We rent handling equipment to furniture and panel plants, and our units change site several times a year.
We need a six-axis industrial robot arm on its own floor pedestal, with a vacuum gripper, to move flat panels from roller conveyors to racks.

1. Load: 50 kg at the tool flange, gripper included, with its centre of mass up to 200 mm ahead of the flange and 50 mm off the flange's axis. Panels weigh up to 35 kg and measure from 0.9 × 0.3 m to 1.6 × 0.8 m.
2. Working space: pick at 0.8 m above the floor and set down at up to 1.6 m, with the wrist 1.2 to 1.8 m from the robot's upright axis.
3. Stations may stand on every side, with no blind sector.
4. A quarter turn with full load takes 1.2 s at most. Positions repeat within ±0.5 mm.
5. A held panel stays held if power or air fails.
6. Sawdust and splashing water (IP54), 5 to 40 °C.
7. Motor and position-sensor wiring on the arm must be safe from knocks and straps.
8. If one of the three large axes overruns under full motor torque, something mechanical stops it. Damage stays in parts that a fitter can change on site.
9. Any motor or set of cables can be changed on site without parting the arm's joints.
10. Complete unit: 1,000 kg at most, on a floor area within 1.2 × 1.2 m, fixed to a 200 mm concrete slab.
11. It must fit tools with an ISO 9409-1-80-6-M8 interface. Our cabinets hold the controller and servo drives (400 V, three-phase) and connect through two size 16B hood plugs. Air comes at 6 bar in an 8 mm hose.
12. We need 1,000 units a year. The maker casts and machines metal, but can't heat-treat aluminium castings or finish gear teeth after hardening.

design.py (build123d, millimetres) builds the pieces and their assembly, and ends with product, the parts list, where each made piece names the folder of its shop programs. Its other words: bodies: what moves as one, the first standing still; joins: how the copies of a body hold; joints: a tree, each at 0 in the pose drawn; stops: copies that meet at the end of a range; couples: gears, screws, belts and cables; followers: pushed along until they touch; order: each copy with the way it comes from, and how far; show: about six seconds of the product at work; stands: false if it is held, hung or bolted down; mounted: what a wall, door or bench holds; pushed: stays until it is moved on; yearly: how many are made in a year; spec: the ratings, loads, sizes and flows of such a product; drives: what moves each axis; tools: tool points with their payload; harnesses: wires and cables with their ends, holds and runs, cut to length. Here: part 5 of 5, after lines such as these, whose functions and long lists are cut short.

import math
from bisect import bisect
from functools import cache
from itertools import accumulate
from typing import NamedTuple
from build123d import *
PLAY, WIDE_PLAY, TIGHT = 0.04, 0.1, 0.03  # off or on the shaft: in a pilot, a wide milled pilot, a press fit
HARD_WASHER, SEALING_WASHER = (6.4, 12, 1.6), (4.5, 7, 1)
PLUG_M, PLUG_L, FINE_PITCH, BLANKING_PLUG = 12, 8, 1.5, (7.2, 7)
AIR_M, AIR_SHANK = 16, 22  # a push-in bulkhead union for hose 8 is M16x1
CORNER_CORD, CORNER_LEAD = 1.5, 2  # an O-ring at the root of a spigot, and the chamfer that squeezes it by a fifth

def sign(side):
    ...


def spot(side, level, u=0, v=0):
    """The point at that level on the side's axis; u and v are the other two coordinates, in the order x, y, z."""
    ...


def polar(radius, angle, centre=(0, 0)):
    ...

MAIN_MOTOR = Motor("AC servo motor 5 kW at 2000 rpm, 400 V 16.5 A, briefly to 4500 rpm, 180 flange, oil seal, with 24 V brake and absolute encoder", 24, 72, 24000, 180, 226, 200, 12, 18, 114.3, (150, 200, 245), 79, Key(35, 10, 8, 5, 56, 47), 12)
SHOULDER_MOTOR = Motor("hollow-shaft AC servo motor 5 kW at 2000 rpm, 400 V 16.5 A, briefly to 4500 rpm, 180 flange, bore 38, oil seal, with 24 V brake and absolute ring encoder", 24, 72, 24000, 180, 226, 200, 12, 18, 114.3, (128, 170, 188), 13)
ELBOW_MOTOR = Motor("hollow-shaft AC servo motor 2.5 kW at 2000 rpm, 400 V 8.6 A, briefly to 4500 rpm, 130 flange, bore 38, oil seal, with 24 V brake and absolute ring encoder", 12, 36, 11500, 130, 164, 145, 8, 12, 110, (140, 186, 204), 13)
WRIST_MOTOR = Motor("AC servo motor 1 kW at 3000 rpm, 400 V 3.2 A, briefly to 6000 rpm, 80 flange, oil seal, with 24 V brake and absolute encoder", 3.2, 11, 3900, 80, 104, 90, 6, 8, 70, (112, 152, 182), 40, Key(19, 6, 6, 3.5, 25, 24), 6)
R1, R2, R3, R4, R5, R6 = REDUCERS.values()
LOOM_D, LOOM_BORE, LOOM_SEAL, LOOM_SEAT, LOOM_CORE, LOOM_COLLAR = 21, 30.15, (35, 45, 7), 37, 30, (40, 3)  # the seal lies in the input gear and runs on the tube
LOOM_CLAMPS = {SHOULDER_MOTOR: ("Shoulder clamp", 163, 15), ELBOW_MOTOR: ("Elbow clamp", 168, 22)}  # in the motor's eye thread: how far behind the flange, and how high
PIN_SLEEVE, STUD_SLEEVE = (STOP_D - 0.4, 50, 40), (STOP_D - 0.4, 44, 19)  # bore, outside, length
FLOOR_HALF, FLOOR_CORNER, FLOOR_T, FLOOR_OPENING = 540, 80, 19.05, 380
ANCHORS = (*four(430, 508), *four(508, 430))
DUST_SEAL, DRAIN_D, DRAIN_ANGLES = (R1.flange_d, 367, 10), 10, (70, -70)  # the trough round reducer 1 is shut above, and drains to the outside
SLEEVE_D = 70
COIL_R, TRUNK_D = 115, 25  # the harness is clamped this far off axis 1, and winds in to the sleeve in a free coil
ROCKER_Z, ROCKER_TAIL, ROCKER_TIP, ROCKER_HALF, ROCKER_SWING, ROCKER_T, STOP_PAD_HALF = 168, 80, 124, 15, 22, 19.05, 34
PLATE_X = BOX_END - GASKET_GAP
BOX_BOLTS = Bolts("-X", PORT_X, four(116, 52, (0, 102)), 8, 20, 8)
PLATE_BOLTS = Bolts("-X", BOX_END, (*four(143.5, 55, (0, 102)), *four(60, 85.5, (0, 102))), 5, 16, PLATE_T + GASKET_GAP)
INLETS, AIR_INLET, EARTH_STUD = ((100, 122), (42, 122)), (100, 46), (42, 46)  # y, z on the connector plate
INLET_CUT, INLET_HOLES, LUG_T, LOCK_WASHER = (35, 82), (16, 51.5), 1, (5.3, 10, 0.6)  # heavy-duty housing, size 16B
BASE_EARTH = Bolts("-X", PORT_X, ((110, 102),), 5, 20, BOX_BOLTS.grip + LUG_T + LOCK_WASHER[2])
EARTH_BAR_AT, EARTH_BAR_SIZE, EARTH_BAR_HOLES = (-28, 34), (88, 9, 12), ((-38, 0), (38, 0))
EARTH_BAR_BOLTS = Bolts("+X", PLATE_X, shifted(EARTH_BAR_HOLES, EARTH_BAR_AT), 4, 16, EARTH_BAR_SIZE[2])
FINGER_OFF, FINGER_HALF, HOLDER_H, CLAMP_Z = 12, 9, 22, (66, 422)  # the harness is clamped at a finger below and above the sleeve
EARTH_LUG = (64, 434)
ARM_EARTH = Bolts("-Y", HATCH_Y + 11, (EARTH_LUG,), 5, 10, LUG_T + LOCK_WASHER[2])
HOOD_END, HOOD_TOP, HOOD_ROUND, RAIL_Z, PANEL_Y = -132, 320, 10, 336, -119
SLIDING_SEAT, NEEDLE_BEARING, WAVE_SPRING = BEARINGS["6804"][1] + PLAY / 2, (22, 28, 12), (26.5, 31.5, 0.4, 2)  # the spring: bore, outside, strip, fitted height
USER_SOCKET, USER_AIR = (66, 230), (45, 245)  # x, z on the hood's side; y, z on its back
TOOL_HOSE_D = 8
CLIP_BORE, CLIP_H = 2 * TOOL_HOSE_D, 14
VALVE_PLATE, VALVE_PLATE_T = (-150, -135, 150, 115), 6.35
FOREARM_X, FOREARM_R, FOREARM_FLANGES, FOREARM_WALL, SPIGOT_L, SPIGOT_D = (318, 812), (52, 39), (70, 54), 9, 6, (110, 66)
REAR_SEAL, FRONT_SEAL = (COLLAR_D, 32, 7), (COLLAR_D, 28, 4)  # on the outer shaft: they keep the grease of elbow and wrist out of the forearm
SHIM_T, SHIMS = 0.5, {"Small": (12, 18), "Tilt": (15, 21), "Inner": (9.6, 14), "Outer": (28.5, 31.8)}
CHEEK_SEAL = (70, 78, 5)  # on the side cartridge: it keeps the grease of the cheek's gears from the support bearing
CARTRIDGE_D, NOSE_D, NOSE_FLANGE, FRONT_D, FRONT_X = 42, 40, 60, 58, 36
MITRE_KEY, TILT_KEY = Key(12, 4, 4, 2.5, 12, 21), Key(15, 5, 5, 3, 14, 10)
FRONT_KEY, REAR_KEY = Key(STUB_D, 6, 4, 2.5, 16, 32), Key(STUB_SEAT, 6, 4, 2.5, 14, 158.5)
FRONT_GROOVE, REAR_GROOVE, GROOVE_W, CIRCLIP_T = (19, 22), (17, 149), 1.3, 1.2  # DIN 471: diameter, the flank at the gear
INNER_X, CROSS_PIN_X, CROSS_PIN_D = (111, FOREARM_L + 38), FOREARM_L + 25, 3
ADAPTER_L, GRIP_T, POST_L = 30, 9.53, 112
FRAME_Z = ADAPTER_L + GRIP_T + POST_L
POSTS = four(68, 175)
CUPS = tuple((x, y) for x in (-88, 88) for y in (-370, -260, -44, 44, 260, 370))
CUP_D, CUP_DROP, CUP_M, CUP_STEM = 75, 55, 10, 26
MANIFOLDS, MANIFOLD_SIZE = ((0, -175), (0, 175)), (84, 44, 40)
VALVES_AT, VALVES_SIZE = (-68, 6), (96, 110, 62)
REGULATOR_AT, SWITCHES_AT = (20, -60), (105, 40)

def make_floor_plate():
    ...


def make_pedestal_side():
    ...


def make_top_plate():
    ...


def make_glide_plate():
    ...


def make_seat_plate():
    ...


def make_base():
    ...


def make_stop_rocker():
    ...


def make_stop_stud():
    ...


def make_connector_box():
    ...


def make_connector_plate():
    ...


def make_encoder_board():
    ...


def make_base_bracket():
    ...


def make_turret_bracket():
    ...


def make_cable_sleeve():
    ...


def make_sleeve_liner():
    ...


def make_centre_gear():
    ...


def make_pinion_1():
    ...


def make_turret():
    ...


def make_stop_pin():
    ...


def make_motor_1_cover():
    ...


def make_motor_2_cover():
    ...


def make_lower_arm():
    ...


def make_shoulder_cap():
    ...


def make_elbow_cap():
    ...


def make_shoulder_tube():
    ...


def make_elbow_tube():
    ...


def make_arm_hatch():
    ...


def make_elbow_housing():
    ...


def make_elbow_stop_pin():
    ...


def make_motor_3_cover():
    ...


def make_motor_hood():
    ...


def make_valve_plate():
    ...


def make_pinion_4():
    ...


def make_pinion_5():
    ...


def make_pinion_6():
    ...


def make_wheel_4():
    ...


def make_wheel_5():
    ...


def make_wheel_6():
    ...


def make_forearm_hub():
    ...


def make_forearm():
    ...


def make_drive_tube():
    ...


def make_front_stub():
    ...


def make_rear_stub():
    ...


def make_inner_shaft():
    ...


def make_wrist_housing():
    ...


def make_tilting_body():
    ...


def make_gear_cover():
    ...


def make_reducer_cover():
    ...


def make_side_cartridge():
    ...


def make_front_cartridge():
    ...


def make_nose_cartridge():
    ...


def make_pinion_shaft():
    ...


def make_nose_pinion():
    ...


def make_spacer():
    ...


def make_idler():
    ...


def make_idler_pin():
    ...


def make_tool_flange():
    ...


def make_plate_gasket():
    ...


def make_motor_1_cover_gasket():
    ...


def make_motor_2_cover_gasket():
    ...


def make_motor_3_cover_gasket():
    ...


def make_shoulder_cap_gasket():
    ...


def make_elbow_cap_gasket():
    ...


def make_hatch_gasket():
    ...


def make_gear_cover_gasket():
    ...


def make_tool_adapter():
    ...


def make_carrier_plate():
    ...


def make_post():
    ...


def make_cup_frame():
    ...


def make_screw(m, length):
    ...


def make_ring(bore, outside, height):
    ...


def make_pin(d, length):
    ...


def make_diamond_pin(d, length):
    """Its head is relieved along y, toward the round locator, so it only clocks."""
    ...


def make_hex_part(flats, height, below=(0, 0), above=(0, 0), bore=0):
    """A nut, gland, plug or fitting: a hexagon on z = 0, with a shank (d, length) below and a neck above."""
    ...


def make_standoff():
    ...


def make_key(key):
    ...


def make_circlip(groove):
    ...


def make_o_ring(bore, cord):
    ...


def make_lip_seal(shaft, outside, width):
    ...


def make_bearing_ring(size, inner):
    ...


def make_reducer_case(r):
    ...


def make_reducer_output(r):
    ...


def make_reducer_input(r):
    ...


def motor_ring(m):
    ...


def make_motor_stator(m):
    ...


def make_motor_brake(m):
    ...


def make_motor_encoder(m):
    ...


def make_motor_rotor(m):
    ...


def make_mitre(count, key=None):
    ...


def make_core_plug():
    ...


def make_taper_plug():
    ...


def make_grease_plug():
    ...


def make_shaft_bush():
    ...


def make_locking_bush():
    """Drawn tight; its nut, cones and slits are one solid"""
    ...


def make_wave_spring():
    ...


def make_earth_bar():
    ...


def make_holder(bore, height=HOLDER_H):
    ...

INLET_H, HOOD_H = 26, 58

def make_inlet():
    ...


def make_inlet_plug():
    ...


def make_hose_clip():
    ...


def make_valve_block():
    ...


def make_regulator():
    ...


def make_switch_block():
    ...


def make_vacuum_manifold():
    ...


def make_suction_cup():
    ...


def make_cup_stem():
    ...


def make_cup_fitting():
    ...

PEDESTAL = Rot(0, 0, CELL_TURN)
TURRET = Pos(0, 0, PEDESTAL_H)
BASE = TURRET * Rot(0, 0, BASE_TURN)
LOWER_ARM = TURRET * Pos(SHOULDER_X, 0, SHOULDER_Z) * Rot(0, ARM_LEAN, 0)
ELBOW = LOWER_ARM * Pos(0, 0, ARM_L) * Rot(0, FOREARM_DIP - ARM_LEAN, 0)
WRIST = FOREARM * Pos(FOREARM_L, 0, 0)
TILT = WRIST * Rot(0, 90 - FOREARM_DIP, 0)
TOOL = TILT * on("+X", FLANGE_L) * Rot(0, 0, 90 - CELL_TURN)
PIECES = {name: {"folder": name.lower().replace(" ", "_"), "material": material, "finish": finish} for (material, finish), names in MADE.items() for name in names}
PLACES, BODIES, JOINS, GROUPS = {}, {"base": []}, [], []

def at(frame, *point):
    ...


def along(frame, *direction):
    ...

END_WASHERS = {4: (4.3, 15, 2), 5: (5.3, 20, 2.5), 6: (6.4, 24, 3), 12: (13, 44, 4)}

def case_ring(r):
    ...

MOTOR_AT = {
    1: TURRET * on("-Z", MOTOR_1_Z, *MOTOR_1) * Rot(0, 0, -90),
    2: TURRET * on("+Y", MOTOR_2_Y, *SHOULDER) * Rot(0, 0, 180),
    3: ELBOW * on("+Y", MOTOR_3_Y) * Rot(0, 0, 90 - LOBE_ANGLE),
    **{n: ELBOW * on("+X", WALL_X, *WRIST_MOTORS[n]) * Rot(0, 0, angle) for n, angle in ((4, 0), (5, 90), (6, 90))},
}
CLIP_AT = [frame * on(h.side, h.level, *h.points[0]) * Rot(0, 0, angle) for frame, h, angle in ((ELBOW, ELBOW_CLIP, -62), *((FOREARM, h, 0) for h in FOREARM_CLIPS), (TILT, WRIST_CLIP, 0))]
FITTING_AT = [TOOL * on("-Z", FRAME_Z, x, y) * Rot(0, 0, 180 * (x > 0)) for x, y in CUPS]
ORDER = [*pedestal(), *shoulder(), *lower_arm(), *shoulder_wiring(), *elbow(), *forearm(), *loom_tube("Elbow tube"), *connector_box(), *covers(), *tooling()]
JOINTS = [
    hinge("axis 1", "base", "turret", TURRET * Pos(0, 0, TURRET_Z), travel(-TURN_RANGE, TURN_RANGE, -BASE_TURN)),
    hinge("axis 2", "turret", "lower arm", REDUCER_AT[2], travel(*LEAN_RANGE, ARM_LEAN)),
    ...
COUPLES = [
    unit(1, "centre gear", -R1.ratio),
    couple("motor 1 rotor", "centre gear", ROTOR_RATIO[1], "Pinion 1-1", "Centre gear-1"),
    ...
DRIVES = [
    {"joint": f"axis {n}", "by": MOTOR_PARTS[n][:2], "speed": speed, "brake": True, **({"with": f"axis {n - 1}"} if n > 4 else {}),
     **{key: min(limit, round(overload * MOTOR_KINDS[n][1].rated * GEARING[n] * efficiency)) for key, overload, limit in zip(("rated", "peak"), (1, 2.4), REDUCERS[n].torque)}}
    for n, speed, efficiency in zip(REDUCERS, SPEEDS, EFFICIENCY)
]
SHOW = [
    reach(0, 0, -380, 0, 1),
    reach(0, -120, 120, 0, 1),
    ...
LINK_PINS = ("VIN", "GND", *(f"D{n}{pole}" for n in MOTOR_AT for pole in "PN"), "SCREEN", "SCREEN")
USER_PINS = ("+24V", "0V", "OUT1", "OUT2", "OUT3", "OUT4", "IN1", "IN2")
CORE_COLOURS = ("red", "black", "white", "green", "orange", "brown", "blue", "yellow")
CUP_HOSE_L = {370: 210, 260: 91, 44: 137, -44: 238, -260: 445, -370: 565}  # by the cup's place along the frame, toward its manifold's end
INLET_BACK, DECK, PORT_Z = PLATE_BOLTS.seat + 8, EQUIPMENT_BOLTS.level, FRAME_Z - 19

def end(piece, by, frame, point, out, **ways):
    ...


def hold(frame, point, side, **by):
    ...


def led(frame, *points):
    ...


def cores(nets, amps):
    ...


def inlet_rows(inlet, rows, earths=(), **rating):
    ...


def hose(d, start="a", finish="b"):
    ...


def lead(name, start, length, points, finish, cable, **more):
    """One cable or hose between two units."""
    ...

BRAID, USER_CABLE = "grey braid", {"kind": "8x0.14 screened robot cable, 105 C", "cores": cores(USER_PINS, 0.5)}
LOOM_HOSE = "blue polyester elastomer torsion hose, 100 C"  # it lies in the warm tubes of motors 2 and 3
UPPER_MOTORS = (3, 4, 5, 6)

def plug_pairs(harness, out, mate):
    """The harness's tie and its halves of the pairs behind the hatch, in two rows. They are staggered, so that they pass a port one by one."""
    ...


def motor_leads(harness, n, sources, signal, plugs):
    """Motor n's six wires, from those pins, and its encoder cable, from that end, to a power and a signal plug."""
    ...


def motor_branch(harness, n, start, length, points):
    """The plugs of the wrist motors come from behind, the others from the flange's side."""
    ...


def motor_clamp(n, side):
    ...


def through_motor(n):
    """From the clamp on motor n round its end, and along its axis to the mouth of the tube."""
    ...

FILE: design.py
def base_harness():
    """A coil in the base, up through axis 1 to motors 1 and 2, and through axis 2 to the hatch of the lower arm.
    From the tub of motor 1, one end goes down the sleeve, and the other round motor 2 and through its tube."""
    ends = {
        "power": inlet_rows(1, range(1, 6), ("PE1", "PE2"), amps=40),
        "earth bar": {**end("Earth bar-1", "ferrule", BASE, (EARTH_BAR_BOLTS.seat, *EARTH_BAR_AT), "+X", row="+Y"), "pitch": 7},
        "plate earth": {**end("Lock washer-2", "ring M5", BASE, (PLATE_X + LOCK_WASHER[2], *EARTH_STUD), "+Z", row="+X"), "after": "Earth nut-1"},
        "base earth": {**end("Connector box-1", "ring M5", BASE, (BOX_BOLTS.seat, *BASE_EARTH.points[0]), "-Y", row="-X"), "after": "Connector box-1"},
        "arm earth": end("Lower arm-1", "ring M5", LOWER_ARM, spot("-Y", ARM_EARTH.level, *EARTH_LUG), "+X", row="-Y"),
        "user": inlet_rows(2, range(2)),
        "air in": end("Air bulkhead-1", "fitting", BASE, (PLATE_BOLTS.seat + AIR_SHANK, *AIR_INLET), "+X"),
        **{f"j{n}": {"board": "Encoder board-1", "ref": f"J{n}", "keyed": "numbered sleeve"} for n in MOTOR_AT},
    }
    holds = {
        "port": hold(BASE, (-235, 15, 95), "+X"),
        "base": hold(BASE, (0, COIL_R + FINGER_OFF - HOLDER_H, CLAMP_Z[0]), "+X", by="Harness clamp-1"),
        "turret": hold(TURRET, (0, 0, CLAMP_Z[1]), "+Z", by="Harness clamp-2"),
        "shoulder": motor_clamp(2, "-Z"),
    }
    coil = [(*polar(r, angle), z) for r, angle, z in ((125, 45, 66), (140, 0, 62), (142, -45, 58), (138, -90, 54), (128, -135, 50), (108, -180, 50), (75, -225, 62), (28, -255, 108))]
    trunk = [
        (BRAID, ["port", 275, *led(BASE, (-160, 35, 85), (-80, 95, 70)), "base"]),
        (BRAID, ["base", 1100, *led(BASE, *coil, (0, 0, 180), (0, 0, 300)), "turret"]),  # 170 degrees a metre each way from the middle of axis 1, where it is clamped
        (BRAID, ["turret", 350, *led(TURRET, (10, 2, 475), (70, 0, 530), (135, -45, 565), (150, -110, 575)), "shoulder"]),
    ]
    runs = [
        *({"via": via, "cover": cover} for cover, via in trunk),
        ["shoulder", 970, *through_motor(2), *led(LOWER_ARM, (5, 238, 30), (28, 228, 130), (52, 230, 200)), "post"],
        {"via": ["power", 250, "port"], "cover": "ties"}, ["user", 245, "port"], ["air in", 250, "port"], {"via": ["earth bar", 250, "port"], "cover": "ties"},
        ["power", 160, *led(BASE, (-360, 70, 95), (-395, 45, 88)), "plate earth"], ["port", 175, *led(BASE, (-290, 45, 112), (-255, 70, 108)), "base earth"],
        ["post", 168, *led(LOWER_ARM, (118, 165, 405)), "arm earth"],
        *([f"j{n}", 255 - 15 * ((n - 1) % 3), "port"] for n in MOTOR_AT),
    ]
    earths = (("power.PE2", "plate earth.1", "AWG12"), ("power.PE1", "earth bar.7", "AWG12"), ("earth bar.8", "base earth.1", "AWG12"), ("earth bar.9", "arm earth.1", "AWG14"))
    wires = [["PE", start, finish, f"{size} green-yellow flex PTFE 600 V", 0] for start, finish, size in earths]
    cables = [{**hose(8, "air in", "air"), "kind": LOOM_HOSE}, {**USER_CABLE, "from": "user", "to": "io"}]
    harness = {"name": "Base", "after": "Shoulder tube-1", "ends": ends, "holds": holds, "runs": runs, "wires": wires, "cables": cables}
    plug_pairs(harness, "+Z", "Arm")
    motor_branch(harness, 1, "turret", 318, led(TURRET, (-18, 16, 456), (-55, 62, 450), (-82, 102, 452), (-135, 107, 485)))
    motor_branch(harness, 2, "turret", 350, led(TURRET, (8, -18, 480), (32, -25, 560), (42, -35, 640), (50, -75, 678)))
    for n in MOTOR_AT:
        sources = [*(f"power.{3 * n + 4 + k}" for k in range(3)), f"earth bar.{n}", f"power.{2 * n + 23}", f"power.{2 * n + 24}"]
        motor_leads(harness, n, sources, f"j{n}", (f"p{n}", f"s{n}") if n in UPPER_MOTORS else (f"m{n}", f"e{n}"))
    return harness


def arm_harness():
    """From the hatch up the lower arm, through axis 3, round motor 3, where it branches to that motor, and up into the hood, where it branches to the three wrist motors."""
    ends = {
        "air out": end("Air bulkhead-2", "fitting", ELBOW, (HOOD_END + AIR_SHANK, *USER_AIR), "+X"),
        "socket": end("User socket-1", "JST PH 8", ELBOW, (USER_SOCKET[0], PANEL_Y + 12, USER_SOCKET[1]), "+Y", row="+X"),
    }
    holds = {"elbow": motor_clamp(3, "+Z"), "fork": hold(ELBOW, (-88, -25, 105), "+Z")}
    runs = [
        ["post", 890, *led(LOWER_ARM, (62, 228, 700), (30, 224, 770), (6, 216, 842)), *through_motor(3)[::-1], "elbow"],
        {"via": ["elbow", 160, *led(ELBOW, (-80, -85, 38), (-85, -42, 58)), "fork"], "cover": BRAID},
        ["fork", 460, *led(ELBOW, (-100, 10, 175), (-85, 55, 255), (-20, 72, 272), (25, 75, 255)), "air out"],
        ["fork", 365, *led(ELBOW, (-100, -35, 185), (-80, -60, 255), (-10, -65, 268), (50, -62, 245)), "socket"],
    ]
    cables = [{**hose(8, "air", "air out"), "kind": LOOM_HOSE}, {**USER_CABLE, "from": "io", "to": "socket"}]
    harness = {"name": "Arm", "after": "Elbow tube-1", "ends": ends, "holds": holds, "runs": runs, "wires": [], "cables": cables}
    plug_pairs(harness, "-Z", "Base")
    motor_branch(harness, 3, "elbow", 200, led(ELBOW, (-70, -80, 52), (-35, -45, 80), (15, -65, 80)))
    motor_branch(harness, 4, "fork", 190, led(ELBOW, (-104, -10, 180)))
    motor_branch(harness, 5, "fork", 180, led(ELBOW, (-106, 30, 195)))
    motor_branch(harness, 6, "fork", 152, led(ELBOW, (-106, -50, 195)))
    for n in UPPER_MOTORS:
        motor_leads(harness, n, [f"p{n}.{k}" for k in range(1, 7)], f"s{n}", (f"m{n}", f"e{n}"))
    return harness


def base_wiring():
    link = {"name": "Encoder link", "after": "Encoder board-1", "ends": {"inlet": inlet_rows(2, range(4, 7)), "board": {"board": "Encoder board-1", "ref": "J7"}},
            "runs": [{"via": ["inlet", 180, *led(BASE, (-355, 25, 100), (-348, -45, 88)), "board"], "cover": "twisted"}],
            "wires": [[net, f"inlet.{24 + k}", f"board.{k}", f"AWG24 {CORE_COLOURS[(k - 1) % 8]}", 0.6 if k < 3 else 0.05] for k, net in enumerate(LINK_PINS, 1)]}
    rear = PLATE_BOLTS.seat - INLET_H - HOOD_H / 2
    feeds = [
        lead(name, {**end(f"Inlet-{k}", "heavy-duty", BASE, (rear, y, z - 68), "-X", exit="-Z"), "drawn": f"Inlet plug-{k}", "amps": 40 if k == 1 else 10}, 800,
             led(PEDESTAL, (x + 35, 395, 600), (x + 20, 380, 470), (x + 5, 430, 250)), {"by": "open", "at": at(PEDESTAL, x, FLOOR_HALF, 35), "out": along(PEDESTAL, 0, -0.6, 0.8)}, {"kind": name.lower(), "d": d})
        for k, ((y, z), name, d, x) in enumerate(zip(INLETS, ("Motor cable", "Signal cable"), (22, 16), (210, 165)), 1)]
    air = lead("Air feed", end("Air bulkhead-1", "fitting", BASE, (PLATE_BOLTS.seat - 17, *AIR_INLET), "-X", exit="-Z"), 805, led(PEDESTAL, (215, 365, 600), (170, 360, 470), (140, 420, 250)),
               {"by": "open", "at": at(PEDESTAL, 130, FLOOR_HALF, 30), "out": along(PEDESTAL, 0, -0.6, 0.8)}, {"kind": "black PU hose", "d": 8}, after="@connector plate")
    return [link, *feeds, air]


def tool_hoses():
    """Two blue vacuum hoses from the ejectors, along the forearm, with a loop of its own at each of axes 4, 5 and 6."""
    ends = {f"valve {k}": end("Valve block-1", "fitting", ELBOW, (VALVES_AT[0] + x, VALVES_AT[1] - VALVES_SIZE[1] / 2, DECK + 15), "-Y") for k, x in ((1, -12), (2, 12))}
    ends |= {f"manifold {k}": end(f"Vacuum manifold-{k}", "fitting", TOOL, (x, y + MANIFOLD_SIZE[1] / 2, PORT_Z - 13), "+Y") for k, (x, y) in enumerate(MANIFOLDS, 1)}
    holds = {
        "plate": hold(ELBOW, (20, VALVE_PLATE[1] + 4, DECK + 10), "+X", tie="Valve plate-1"),
        **{f"clip {k}": hold(place, (0, 0, CLIP_H), "+X", by=f"Hose clip-{k}") for k, place in enumerate(CLIP_AT, 1)},
        "frame": hold(TOOL, (*polar(20, 140, POSTS[1]), 75), "+Z", tie="Post-2"),
    }
    over_wrist = led(WRIST, (-300, -70, 0), (-237, -74, 26), (-168, -76, 60), (-100, -78, 86), (-38, -82, 102), (20, -85, 88))
    round_flange = led(TILT, (65, -105, 72), (85, -185, 45), (45, -280, -25), (5, -355, -110), (30, -365, -175), (120, -265, -175), (180, -155, -160))
    runs = [
        ["valve 1", 150, "plate"], ["valve 2", 128, "plate"],
        ["plate", 312, *led(ELBOW, (98, -145, 354), (146, -148, 305)), "clip 1"],
        ["clip 1", 655, *led(ELBOW, (195, -185, 95), (232, -290, 55), (305, -305, 75), (365, -175, 128)), "clip 2", 229, "clip 3"],
        ["clip 3", 575, *over_wrist, "clip 4", 850, *round_flange, "frame"],
        ["frame", 220, *led(TOOL, (-65, 228, 116), (-20, 245, 118)), "manifold 2"],
        ["frame", 610, *led(TOOL, (-40, 240, 104), (55, 228, 100), (96, 170, 100), (70, 50, 110), (10, -90, 118)), "manifold 1"],
    ]
    return {"name": "Tool hoses", "ends": ends, "holds": holds, "runs": runs, "cables": [hose(TOOL_HOSE_D, f"valve {k}", f"manifold {k}") for k in (1, 2)]}


def tool_leads():
    (vx, vy), (rx, ry), (sx, sy), (length, width, _) = VALVES_AT, REGULATOR_AT, SWITCHES_AT, VALVES_SIZE
    on_elbow = lambda piece, by, *point, out, **ways: end(piece, by, ELBOW, point, out, **ways)
    coil = led(ELBOW, (-15, -150, 185), (-60, -146, 182), (-88, -142, 150), (-55, -138, 128), (-22, -134, 165), (-62, -138, 245), (-112, -146, 335), (-125, -105, 362))
    leads = [
        lead("Valve lead", on_elbow("User socket-1", "M12 8", USER_SOCKET[0], PANEL_Y - 15, USER_SOCKET[1], out="-Y", exit="-X"), 605, coil,
             on_elbow("Valve block-1", "mould", vx - 38, vy - width / 2, DECK + 15, out="-Y"), {"kind": "8x0.14 cable", "d": 6, "cores": cores(USER_PINS, 0.5)}),
        lead("Switch lead", on_elbow("Valve block-1", "M8 4", vx + length / 2, vy + 42, DECK + 18, out="+X"), 80, [],
             on_elbow("Switch block-1", "mould", sx - 22, sy - 5, DECK + 18, out="-X"), {"kind": "4x0.14 cable", "cores": cores(USER_PINS[:2] + USER_PINS[-2:], 0.1)}),
        lead("Supply hose", on_elbow("Air bulkhead-2", "fitting", HOOD_END - 17, *USER_AIR, out="-X"), 440, led(ELBOW, (-190, 65, 300), (-160, 82, 352), (-60, 86, 356), (15, 50, 368)),
             on_elbow("Regulator-1", "fitting", rx, ry + 22, DECK + 32, out="+Y"), hose(8)),
        lead("Valve hose", on_elbow("Regulator-1", "fitting", rx - 22, ry + 16, DECK + 18, out="-X"), 18, [], on_elbow("Valve block-1", "fitting", vx + length / 2, ry + 16, DECK + 18, out="+X"), hose(8)),
        *(lead(f"Switch hose {k}", on_elbow("Valve block-1", "fitting", vx + length / 2, y, DECK + 18, out="+X"), 104, [], on_elbow("Switch block-1", "fitting", sx - 22, y, DECK + 18, out="-X"), hose(6))
          for k, y in ((1, vy + 18), (2, vy + 2))),
    ]
    for k, (x, y) in enumerate(CUPS, 1):
        n = 1 + (k + (x > 0)) % 2  # the two circuits take turns along each row
        middle = MANIFOLDS[n - 1][1]
        toward, side = y if middle > 0 else -y, "+Y" if y > middle else "-Y"
        far = toward < -abs(middle)
        port = (math.copysign(21 if far or toward in (44, 260) else 10, x), middle + sign(side) * MANIFOLD_SIZE[1] / 2, PORT_Z - 13 * far)
        points = led(TOOL, (math.copysign(36, x), 0, PORT_Z - 4 - 10 * n), (math.copysign(47, x), -middle, PORT_Z - 6)) if far else []
        leads.append(lead(f"Cup hose {k}", end(f"Vacuum manifold-{n}", "fitting", TOOL, port, side), CUP_HOSE_L[toward], points, end(f"Cup fitting-{k}", "fitting", FITTING_AT[k - 1], (18, 0, 19), "+X"), hose(6)))
    return leads


HARNESSES = [base_harness(), arm_harness(), *base_wiring(), tool_hoses(), *tool_leads()]


def copies(name, piece):
    return [place * piece for place in PLACES[name]]


if __name__ == "__main__":
    assembly = Compound(children=[
        *copies("Floor plate", make_floor_plate()),  # Floor plate
        *copies("Pedestal side", make_pedestal_side()),  # Pedestal side
        *copies("Top plate", make_top_plate()),  # Top plate
        *copies("Seat plate", make_seat_plate()),  # Seat plate
        *copies("Glide plate", make_glide_plate()),  # Glide plate
        *copies("Floor anchor", make_hex_part(30, 18, (20, FLOOR_T), (20, 10))),  # Floor anchor
        *copies("Dowel 8x35", make_pin(8, 35)),  # Dowel 8x35
        *copies("Reducer 1 case", make_reducer_case(R1)),  # Reducer 1 case
        *copies("Reducer 1 output", make_reducer_output(R1)),  # Reducer 1 output
        *copies("Reducer 1 input", make_reducer_input(R1)),  # Reducer 1 input
        *copies("Lip seal 260", make_lip_seal(R1.out_d, *R1.seal)),  # Lip seal 260
        *copies("O-ring 160x3", make_o_ring(*R1.face_ring)),  # O-ring 160x3
        *copies("O-ring 306x2", make_o_ring(*case_ring(R1))),  # O-ring 306x2
        *copies("Centre gear", make_centre_gear()),  # Centre gear
        *copies("Screw M6x20", make_screw(6, 20)),  # Screw M6x20
        *copies("Base", make_base()),  # Base
        *copies("Dust seal", make_lip_seal(*DUST_SEAL)),  # Dust seal
        *copies("Cable sleeve", make_cable_sleeve()),  # Cable sleeve
        *copies("Sleeve liner", make_sleeve_liner()),  # Sleeve liner
        *copies("Stop stud", make_stop_stud()),  # Stop stud
        *copies("Stop sleeve 44", make_ring(*STUD_SLEEVE)),  # Stop sleeve 44
        *copies("Stop rocker", make_stop_rocker()),  # Stop rocker
        *copies("Screw M12x20", make_screw(12, 20)),  # Screw M12x20
        *copies("Taper plug", make_taper_plug()),  # Taper plug
        *copies("Turret", make_turret()),  # Turret
        *copies("Lip seal 70", make_lip_seal(SLEEVE_D, 90, 10)),  # Lip seal 70
        *copies("Stop pin", make_stop_pin()),  # Stop pin
        *copies("Screw M8x110", make_screw(8, 110)),  # Screw M8x110
        *copies("Stop sleeve 50", make_ring(*PIN_SLEEVE)),  # Stop sleeve 50
        *copies("Grease plug", make_grease_plug()),  # Grease plug
        *copies("Screw M10x40", make_screw(10, 40)),  # Screw M10x40
        *copies("Screw M12x45", make_screw(12, 45)),  # Screw M12x45
        *copies("Base bracket", make_base_bracket()),  # Base bracket
        *copies("Harness clamp", make_holder(TRUNK_D)),  # Harness clamp
        *copies("Screw M6x12", make_screw(6, 12)),  # Screw M6x12
        *copies("Washer M16", make_ring(17, 30, 3)),  # Washer M16
        *copies("Screw M16x60", make_screw(16, 60)),  # Screw M16x60
        *copies("Turret bracket", make_turret_bracket()),  # Turret bracket
        *copies("Reducer 2 case", make_reducer_case(R2)),  # Reducer 2 case
        *copies("Reducer 2 output", make_reducer_output(R2)),  # Reducer 2 output
        *copies("Reducer 2 input", make_reducer_input(R2)),  # Reducer 2 input
        *copies("Lip seal 215", make_lip_seal(R2.out_d, *R2.seal)),  # Lip seal 215
        *copies("O-ring 130x3", make_o_ring(*R2.face_ring)),  # O-ring 130x3
        *copies("O-ring 251x2", make_o_ring(*case_ring(R2))),  # O-ring 251x2
        *copies("Main motor stator", make_motor_stator(MAIN_MOTOR)),  # Main motor stator
        *copies("Main motor rotor", make_motor_rotor(MAIN_MOTOR)),  # Main motor rotor
        *copies("Main motor brake", make_motor_brake(MAIN_MOTOR)),  # Main motor brake
        *copies("Main motor encoder", make_motor_encoder(MAIN_MOTOR)),  # Main motor encoder
        *copies("Shoulder motor stator", make_motor_stator(SHOULDER_MOTOR)),  # Shoulder motor stator
        *copies("Shoulder motor rotor", make_motor_rotor(SHOULDER_MOTOR)),  # Shoulder motor rotor
        *copies("Shoulder motor brake", make_motor_brake(SHOULDER_MOTOR)),  # Shoulder motor brake
        *copies("Shoulder motor encoder", make_motor_encoder(SHOULDER_MOTOR)),  # Shoulder motor encoder
        *copies("Tube seal", make_lip_seal(*LOOM_SEAL)),  # Tube seal
        *copies("Shoulder tube", make_shoulder_tube()),  # Shoulder tube
        *copies("Elbow tube", make_elbow_tube()),  # Elbow tube
        *copies("Shoulder clamp", make_holder(LOOM_D, LOOM_CLAMPS[SHOULDER_MOTOR][2])),  # Shoulder clamp
        *copies("Elbow clamp", make_holder(LOOM_D, LOOM_CLAMPS[ELBOW_MOTOR][2])),  # Elbow clamp
        *copies("O-ring 117x2", make_o_ring(*motor_ring(MAIN_MOTOR))),  # O-ring 117x2
        *copies("Key 10x56", make_key(MAIN_MOTOR.key)),  # Key 10x56
        *copies("Pinion 1", make_pinion_1()),  # Pinion 1
        *copies("End washer M12", make_ring(*END_WASHERS[12])),  # End washer M12
        *copies("Screw M12x30", make_screw(12, 30)),  # Screw M12x30
        *copies("Lower arm", make_lower_arm()),  # Lower arm
        *copies("Blanking plug", make_pin(*BLANKING_PLUG)),  # Blanking plug
        *copies("Core plug", make_core_plug()),  # Core plug
        *copies("Lock washer", make_ring(*LOCK_WASHER)),  # Lock washer
        *copies("Screw M5x10", make_screw(5, 10)),  # Screw M5x10
        *copies("Elbow housing", make_elbow_housing()),  # Elbow housing
        *copies("Elbow stop pin", make_elbow_stop_pin()),  # Elbow stop pin
        *copies("Bearing R6 inner ring", make_bearing_ring("R6", inner=True)),  # Bearing R6 inner ring
        *copies("Bearing R6 outer ring", make_bearing_ring("R6", inner=False)),  # Bearing R6 outer ring
        *copies("Reducer 3 case", make_reducer_case(R3)),  # Reducer 3 case
        *copies("Reducer 3 output", make_reducer_output(R3)),  # Reducer 3 output
        *copies("Reducer 3 input", make_reducer_input(R3)),  # Reducer 3 input
        *copies("Lip seal 150", make_lip_seal(R3.out_d, *R3.seal)),  # Lip seal 150
        *copies("O-ring 85x3", make_o_ring(*R3.face_ring)),  # O-ring 85x3
        *copies("O-ring 182x2", make_o_ring(*case_ring(R3))),  # O-ring 182x2
        *copies("Screw M8x35", make_screw(8, 35)),  # Screw M8x35
        *copies("Screw M8x40", make_screw(8, 40)),  # Screw M8x40
        *copies("Elbow motor stator", make_motor_stator(ELBOW_MOTOR)),  # Elbow motor stator
        *copies("Elbow motor rotor", make_motor_rotor(ELBOW_MOTOR)),  # Elbow motor rotor
        *copies("Elbow motor brake", make_motor_brake(ELBOW_MOTOR)),  # Elbow motor brake
        *copies("Elbow motor encoder", make_motor_encoder(ELBOW_MOTOR)),  # Elbow motor encoder
        *copies("O-ring 113x2", make_o_ring(*motor_ring(ELBOW_MOTOR))),  # O-ring 113x2
        *copies("Screw M8x25", make_screw(8, 25)),  # Screw M8x25
        *copies("Nut M6", make_hex_part(10, 5.2, bore=6)),  # Nut M6
        *copies("Screw M6x16", make_screw(6, 16)),  # Screw M6x16
        *copies("Forearm hub", make_forearm_hub()),  # Forearm hub
        *copies("Needle bearing", make_ring(NEEDLE_BEARING[0] + PLAY, *NEEDLE_BEARING[1:])),  # Needle bearing
        *copies("Wave spring", make_wave_spring()),  # Wave spring
        *copies("Rear shaft seal", make_lip_seal(*REAR_SEAL)),  # Rear shaft seal
        *copies("Dowel 5x16", make_pin(5, 16)),  # Dowel 5x16
        *copies("Bearing 6804 inner ring", make_bearing_ring("6804", inner=True)),  # Bearing 6804 inner ring
        *copies("Bearing 6804 outer ring", make_bearing_ring("6804", inner=False)),  # Bearing 6804 outer ring
        *copies("Reducer 4 case", make_reducer_case(R4)),  # Reducer 4 case
        *copies("Reducer 4 output", make_reducer_output(R4)),  # Reducer 4 output
        *copies("Reducer 4 input", make_reducer_input(R4)),  # Reducer 4 input
        *copies("Lip seal 130", make_lip_seal(R4.out_d, *R4.seal)),  # Lip seal 130
        *copies("O-ring 68x2", make_o_ring(*R4.face_ring)),  # O-ring 68x2
        *copies("O-ring 156x2", make_o_ring(*case_ring(R4))),  # O-ring 156x2
        *copies("Wheel 4", make_wheel_4()),  # Wheel 4
        *copies("Screw M5x20", make_screw(5, 20)),  # Screw M5x20
        *copies("O-ring 110x1.5", make_o_ring(SPIGOT_D[0], CORNER_CORD)),  # O-ring 110x1.5
        *copies("Forearm", make_forearm()),  # Forearm
        *copies("Hard washer M6", make_ring(*HARD_WASHER)),  # Hard washer M6
        *copies("Screw M6x30", make_screw(6, 30)),  # Screw M6x30
        *copies("Screw M6x25", make_screw(6, 25)),  # Screw M6x25
        *copies("O-ring 66x1.5", make_o_ring(SPIGOT_D[1], CORNER_CORD)),  # O-ring 66x1.5
        *copies("Drive tube", make_drive_tube()),  # Drive tube
        *copies("Rear stub", make_rear_stub()),  # Rear stub
        *copies("Shaft bush", make_shaft_bush()),  # Shaft bush
        *copies("Front stub", make_front_stub()),  # Front stub
        *copies("Key 6x16", make_key(FRONT_KEY)),  # Key 6x16
        *copies("Outer mitre", make_mitre(36, FRONT_KEY)),  # Outer mitre
        *copies("Circlip 20", make_circlip(FRONT_GROOVE)),  # Circlip 20
        *copies("Inner shaft", make_inner_shaft()),  # Inner shaft
        *copies("Inner mitre", make_mitre(24)),  # Inner mitre
        *copies("Cross pin", make_pin(CROSS_PIN_D + 2 * TIGHT, 20)),  # Cross pin
        *copies("Front cartridge", make_front_cartridge()),  # Front cartridge
        *copies("Reducer 5 case", make_reducer_case(R5)),  # Reducer 5 case
        *copies("Reducer 5 output", make_reducer_output(R5)),  # Reducer 5 output
        *copies("Reducer 5 input", make_reducer_input(R5)),  # Reducer 5 input
        *copies("Lip seal 104", make_lip_seal(R5.out_d, *R5.seal)),  # Lip seal 104
        *copies("O-ring 95x1.5", make_o_ring(*R5.face_ring)),  # O-ring 95x1.5
        *copies("O-ring 129x2", make_o_ring(*case_ring(R5))),  # O-ring 129x2
        *copies("Key 5x14", make_key(TILT_KEY)),  # Key 5x14
        *copies("Tilt mitre", make_mitre(36, TILT_KEY)),  # Tilt mitre
        *copies("Outer mitre shim", make_ring(*SHIMS["Outer"], SHIM_T)),  # Outer mitre shim
        *copies("Inner mitre shim", make_ring(*SHIMS["Inner"], SHIM_T)),  # Inner mitre shim
        *copies("Tilt mitre shim", make_ring(*SHIMS["Tilt"], SHIM_T)),  # Tilt mitre shim
        *copies("Small mitre shim", make_ring(*SHIMS["Small"], SHIM_T)),  # Small mitre shim
        *copies("End washer M5", make_ring(*END_WASHERS[5])),  # End washer M5
        *copies("Screw M5x12", make_screw(5, 12)),  # Screw M5x12
        *copies("Reducer 6 case", make_reducer_case(R6)),  # Reducer 6 case
        *copies("Reducer 6 output", make_reducer_output(R6)),  # Reducer 6 output
        *copies("Reducer 6 input", make_reducer_input(R6)),  # Reducer 6 input
        *copies("Lip seal 90", make_lip_seal(R6.out_d, *R6.seal)),  # Lip seal 90
        *copies("O-ring 52x1.5", make_o_ring(*R6.face_ring)),  # O-ring 52x1.5
        *copies("O-ring 109x2", make_o_ring(*case_ring(R6))),  # O-ring 109x2
        *copies("Key 4x12", make_key(MITRE_KEY)),  # Key 4x12
        *copies("Small mitre", make_mitre(24, MITRE_KEY)),  # Small mitre
        *copies("End washer M4", make_ring(*END_WASHERS[4])),  # End washer M4
        *copies("Screw M4x10", make_screw(4, 10)),  # Screw M4x10
        *copies("Tilting body", make_tilting_body()),  # Tilting body
        *copies("Bearing 6813 inner ring", make_bearing_ring("6813", inner=True)),  # Bearing 6813 inner ring
        *copies("Bearing 6813 outer ring", make_bearing_ring("6813", inner=False)),  # Bearing 6813 outer ring
        *copies("Idler pin", make_idler_pin()),  # Idler pin
        *copies("Idler", make_idler()),  # Idler
        *copies("Bearing 6000 inner ring", make_bearing_ring("6000", inner=True)),  # Bearing 6000 inner ring
        *copies("Bearing 6000 outer ring", make_bearing_ring("6000", inner=False)),  # Bearing 6000 outer ring
        *copies("Wrist housing", make_wrist_housing()),  # Wrist housing
        *copies("Front shaft seal", make_lip_seal(*FRONT_SEAL)),  # Front shaft seal
        *copies("O-ring 58x1.5", make_o_ring(FRONT_D, CORNER_CORD)),  # O-ring 58x1.5
        *copies("O-ring 42x1.5", make_o_ring(CARTRIDGE_D, CORNER_CORD)),  # O-ring 42x1.5
        *copies("Side cartridge", make_side_cartridge()),  # Side cartridge
        *copies("Bearing 6901 inner ring", make_bearing_ring("6901", inner=True)),  # Bearing 6901 inner ring
        *copies("Bearing 6901 outer ring", make_bearing_ring("6901", inner=False)),  # Bearing 6901 outer ring
        *copies("Pinion shaft", make_pinion_shaft()),  # Pinion shaft
        *copies("Spacer", make_spacer()),  # Spacer
        *copies("Cheek seal", make_lip_seal(*CHEEK_SEAL)),  # Cheek seal
        *copies("Sealing washer M4", make_ring(*SEALING_WASHER)),  # Sealing washer M4
        *copies("Screw M4x30", make_screw(4, 30)),  # Screw M4x30
        *copies("Screw M8x65", make_screw(8, 65)),  # Screw M8x65
        *copies("Reducer cover", make_reducer_cover()),  # Reducer cover
        *copies("Screw M6x40", make_screw(6, 40)),  # Screw M6x40
        *copies("Screw M6x35", make_screw(6, 35)),  # Screw M6x35
        *copies("Nose cartridge", make_nose_cartridge()),  # Nose cartridge
        *copies("Nose pinion", make_nose_pinion()),  # Nose pinion
        *copies("Gear cover gasket", make_gear_cover_gasket()),  # Gear cover gasket
        *copies("Gear cover", make_gear_cover()),  # Gear cover
        *copies("Screw M4x25", make_screw(4, 25)),  # Screw M4x25
        *copies("Tool flange", make_tool_flange()),  # Tool flange
        *copies("Key 6x14", make_key(REAR_KEY)),  # Key 6x14
        *copies("Wheel 5", make_wheel_5()),  # Wheel 5
        *copies("Circlip 18", make_circlip(REAR_GROOVE)),  # Circlip 18
        *copies("Locking bush", make_locking_bush()),  # Locking bush
        *copies("Wheel 6", make_wheel_6()),  # Wheel 6
        *copies("Wrist motor stator", make_motor_stator(WRIST_MOTOR)),  # Wrist motor stator
        *copies("Wrist motor rotor", make_motor_rotor(WRIST_MOTOR)),  # Wrist motor rotor
        *copies("Wrist motor brake", make_motor_brake(WRIST_MOTOR)),  # Wrist motor brake
        *copies("Wrist motor encoder", make_motor_encoder(WRIST_MOTOR)),  # Wrist motor encoder
        *copies("O-ring 73x2", make_o_ring(*motor_ring(WRIST_MOTOR))),  # O-ring 73x2
        *copies("Key 6x25", make_key(WRIST_MOTOR.key)),  # Key 6x25
        *copies("Pinion 4", make_pinion_4()),  # Pinion 4
        *copies("End washer M6", make_ring(*END_WASHERS[6])),  # End washer M6

        *copies("Pinion 5", make_pinion_5()),  # Pinion 5
        *copies("Pinion 6", make_pinion_6()),  # Pinion 6
        *copies("Shoulder cap gasket", make_shoulder_cap_gasket()),  # Shoulder cap gasket
        *copies("Shoulder cap", make_shoulder_cap()),  # Shoulder cap
        *copies("Elbow cap gasket", make_elbow_cap_gasket()),  # Elbow cap gasket
        *copies("Elbow cap", make_elbow_cap()),  # Elbow cap
        *copies("Connector plate", make_connector_plate()),  # Connector plate
        *copies("Inlet", make_inlet()),  # Inlet
        *copies("Screw M4x8", make_screw(4, 8)),  # Screw M4x8
        *copies("Air bulkhead", make_hex_part(19, 5, (AIR_M, AIR_SHANK), (14, 12), 6)),  # Air bulkhead
        *copies("Screw M5x16", make_screw(5, 16)),  # Screw M5x16
        *copies("Earth nut", make_hex_part(8, 4.7, bore=5)),  # Earth nut
        *copies("Earth bar", make_earth_bar()),  # Earth bar
        *copies("Standoff", make_standoff()),  # Standoff
        *copies("Encoder board", make_encoder_board()),  # Encoder board
        *copies("Screw M3x6", make_screw(3, 6)),  # Screw M3x6
        *copies("Connector box", make_connector_box()),  # Connector box
        *copies("Screw M8x20", make_screw(8, 20)),  # Screw M8x20
        *copies("Plate gasket", make_plate_gasket()),  # Plate gasket
        *copies("Inlet plug", make_inlet_plug()),  # Inlet plug
        *copies("Motor hood", make_motor_hood()),  # Motor hood
        *copies("User socket", make_hex_part(16, 5, (12, 12), (12, 10))),  # User socket
        *copies("Motor 1 cover gasket", make_motor_1_cover_gasket()),  # Motor 1 cover gasket
        *copies("Motor 1 cover", make_motor_1_cover()),  # Motor 1 cover
        *copies("Motor 2 cover gasket", make_motor_2_cover_gasket()),  # Motor 2 cover gasket
        *copies("Motor 2 cover", make_motor_2_cover()),  # Motor 2 cover
        *copies("Hatch gasket", make_hatch_gasket()),  # Hatch gasket
        *copies("Arm hatch", make_arm_hatch()),  # Arm hatch
        *copies("Motor 3 cover gasket", make_motor_3_cover_gasket()),  # Motor 3 cover gasket
        *copies("Motor 3 cover", make_motor_3_cover()),  # Motor 3 cover
        *copies("Cup frame", make_cup_frame()),  # Cup frame
        *copies("Cup stem", make_cup_stem()),  # Cup stem
        *copies("Cup fitting", make_cup_fitting()),  # Cup fitting
        *copies("Suction cup", make_suction_cup()),  # Suction cup
        *copies("Vacuum manifold", make_vacuum_manifold()),  # Vacuum manifold
        *copies("Screw M4x16", make_screw(4, 16)),  # Screw M4x16
        *copies("Post", make_post()),  # Post
        *copies("Valve plate", make_valve_plate()),  # Valve plate
        *copies("Screw M8x16", make_screw(8, 16)),  # Screw M8x16
        *copies("Valve block", make_valve_block()),  # Valve block
        *copies("Regulator", make_regulator()),  # Regulator
        *copies("Switch block", make_switch_block()),  # Switch block
        *copies("Hose clip", make_hose_clip()),  # Hose clip
        *copies("Dowel 8x16", make_pin(8, 16)),  # Dowel 8x16
        *copies("Diamond pin", make_diamond_pin(8, 20)),  # Diamond pin
        *copies("Tool adapter", make_tool_adapter()),  # Tool adapter
        *copies("Carrier plate", make_carrier_plate()),  # Carrier plate
        *copies("Screw M8x50", make_screw(8, 50)),  # Screw M8x50
    ])

product = {
    "name": "Six-axis handling robot, 50 kg, on a pedestal, with a vacuum frame",
    "yearly": 1000,
    "pieces": PIECES,
    "bodies": BODIES,
    "joins": JOINS,
    "joints": JOINTS,
    "couples": COUPLES,
    "followers": [{"joint": "stop rocker", "between": ["Stop rocker-1", "Turret-1"], "pushed": True}],
    "stops": [{"joint": "stop rocker", "at": s * ROCKER_SWING, "between": ["Stop rocker-1", f"Stop sleeve {STUD_SLEEVE[1]}-1"]} for s in (-1, 1)],
    "drives": DRIVES,
    "tools": [{"on": "Tool flange-1", "at": at(TOOL, 0, 0, 0), "payload_kg": 50}],
    "harnesses": HARNESSES,
    "order": [*GROUPS, *ORDER],
    "show": SHOW,
    "stands": False,
    "mounted": ["Floor plate-1", *(f"Floor anchor-{k + 1}" for k in range(len(ANCHORS)))],
    "spec": {
        "grams": 555000 + 275000 + 11000,
        "mates": [["Tool flange-1", "PCD 80"]],
        # Between these passages the air runs in hoses and bought valves
        "flows": [
            {"of": "air", "bar": 6, "in": at(BASE, PLATE_BOLTS.seat - 16, *AIR_INLET), "out": at(BASE, PLATE_BOLTS.seat + AIR_SHANK - 1, *AIR_INLET), "bore": 5},
            {"of": "air", "bar": 0.8, "in": at(TOOL, *CUPS[0], FRAME_Z + GRIP_T + CUP_DROP - 20), "out": at(FITTING_AT[0], 17, 0, 19), "bore": 3},  # below the room's pressure; one cup of twelve
        ],
    },
}
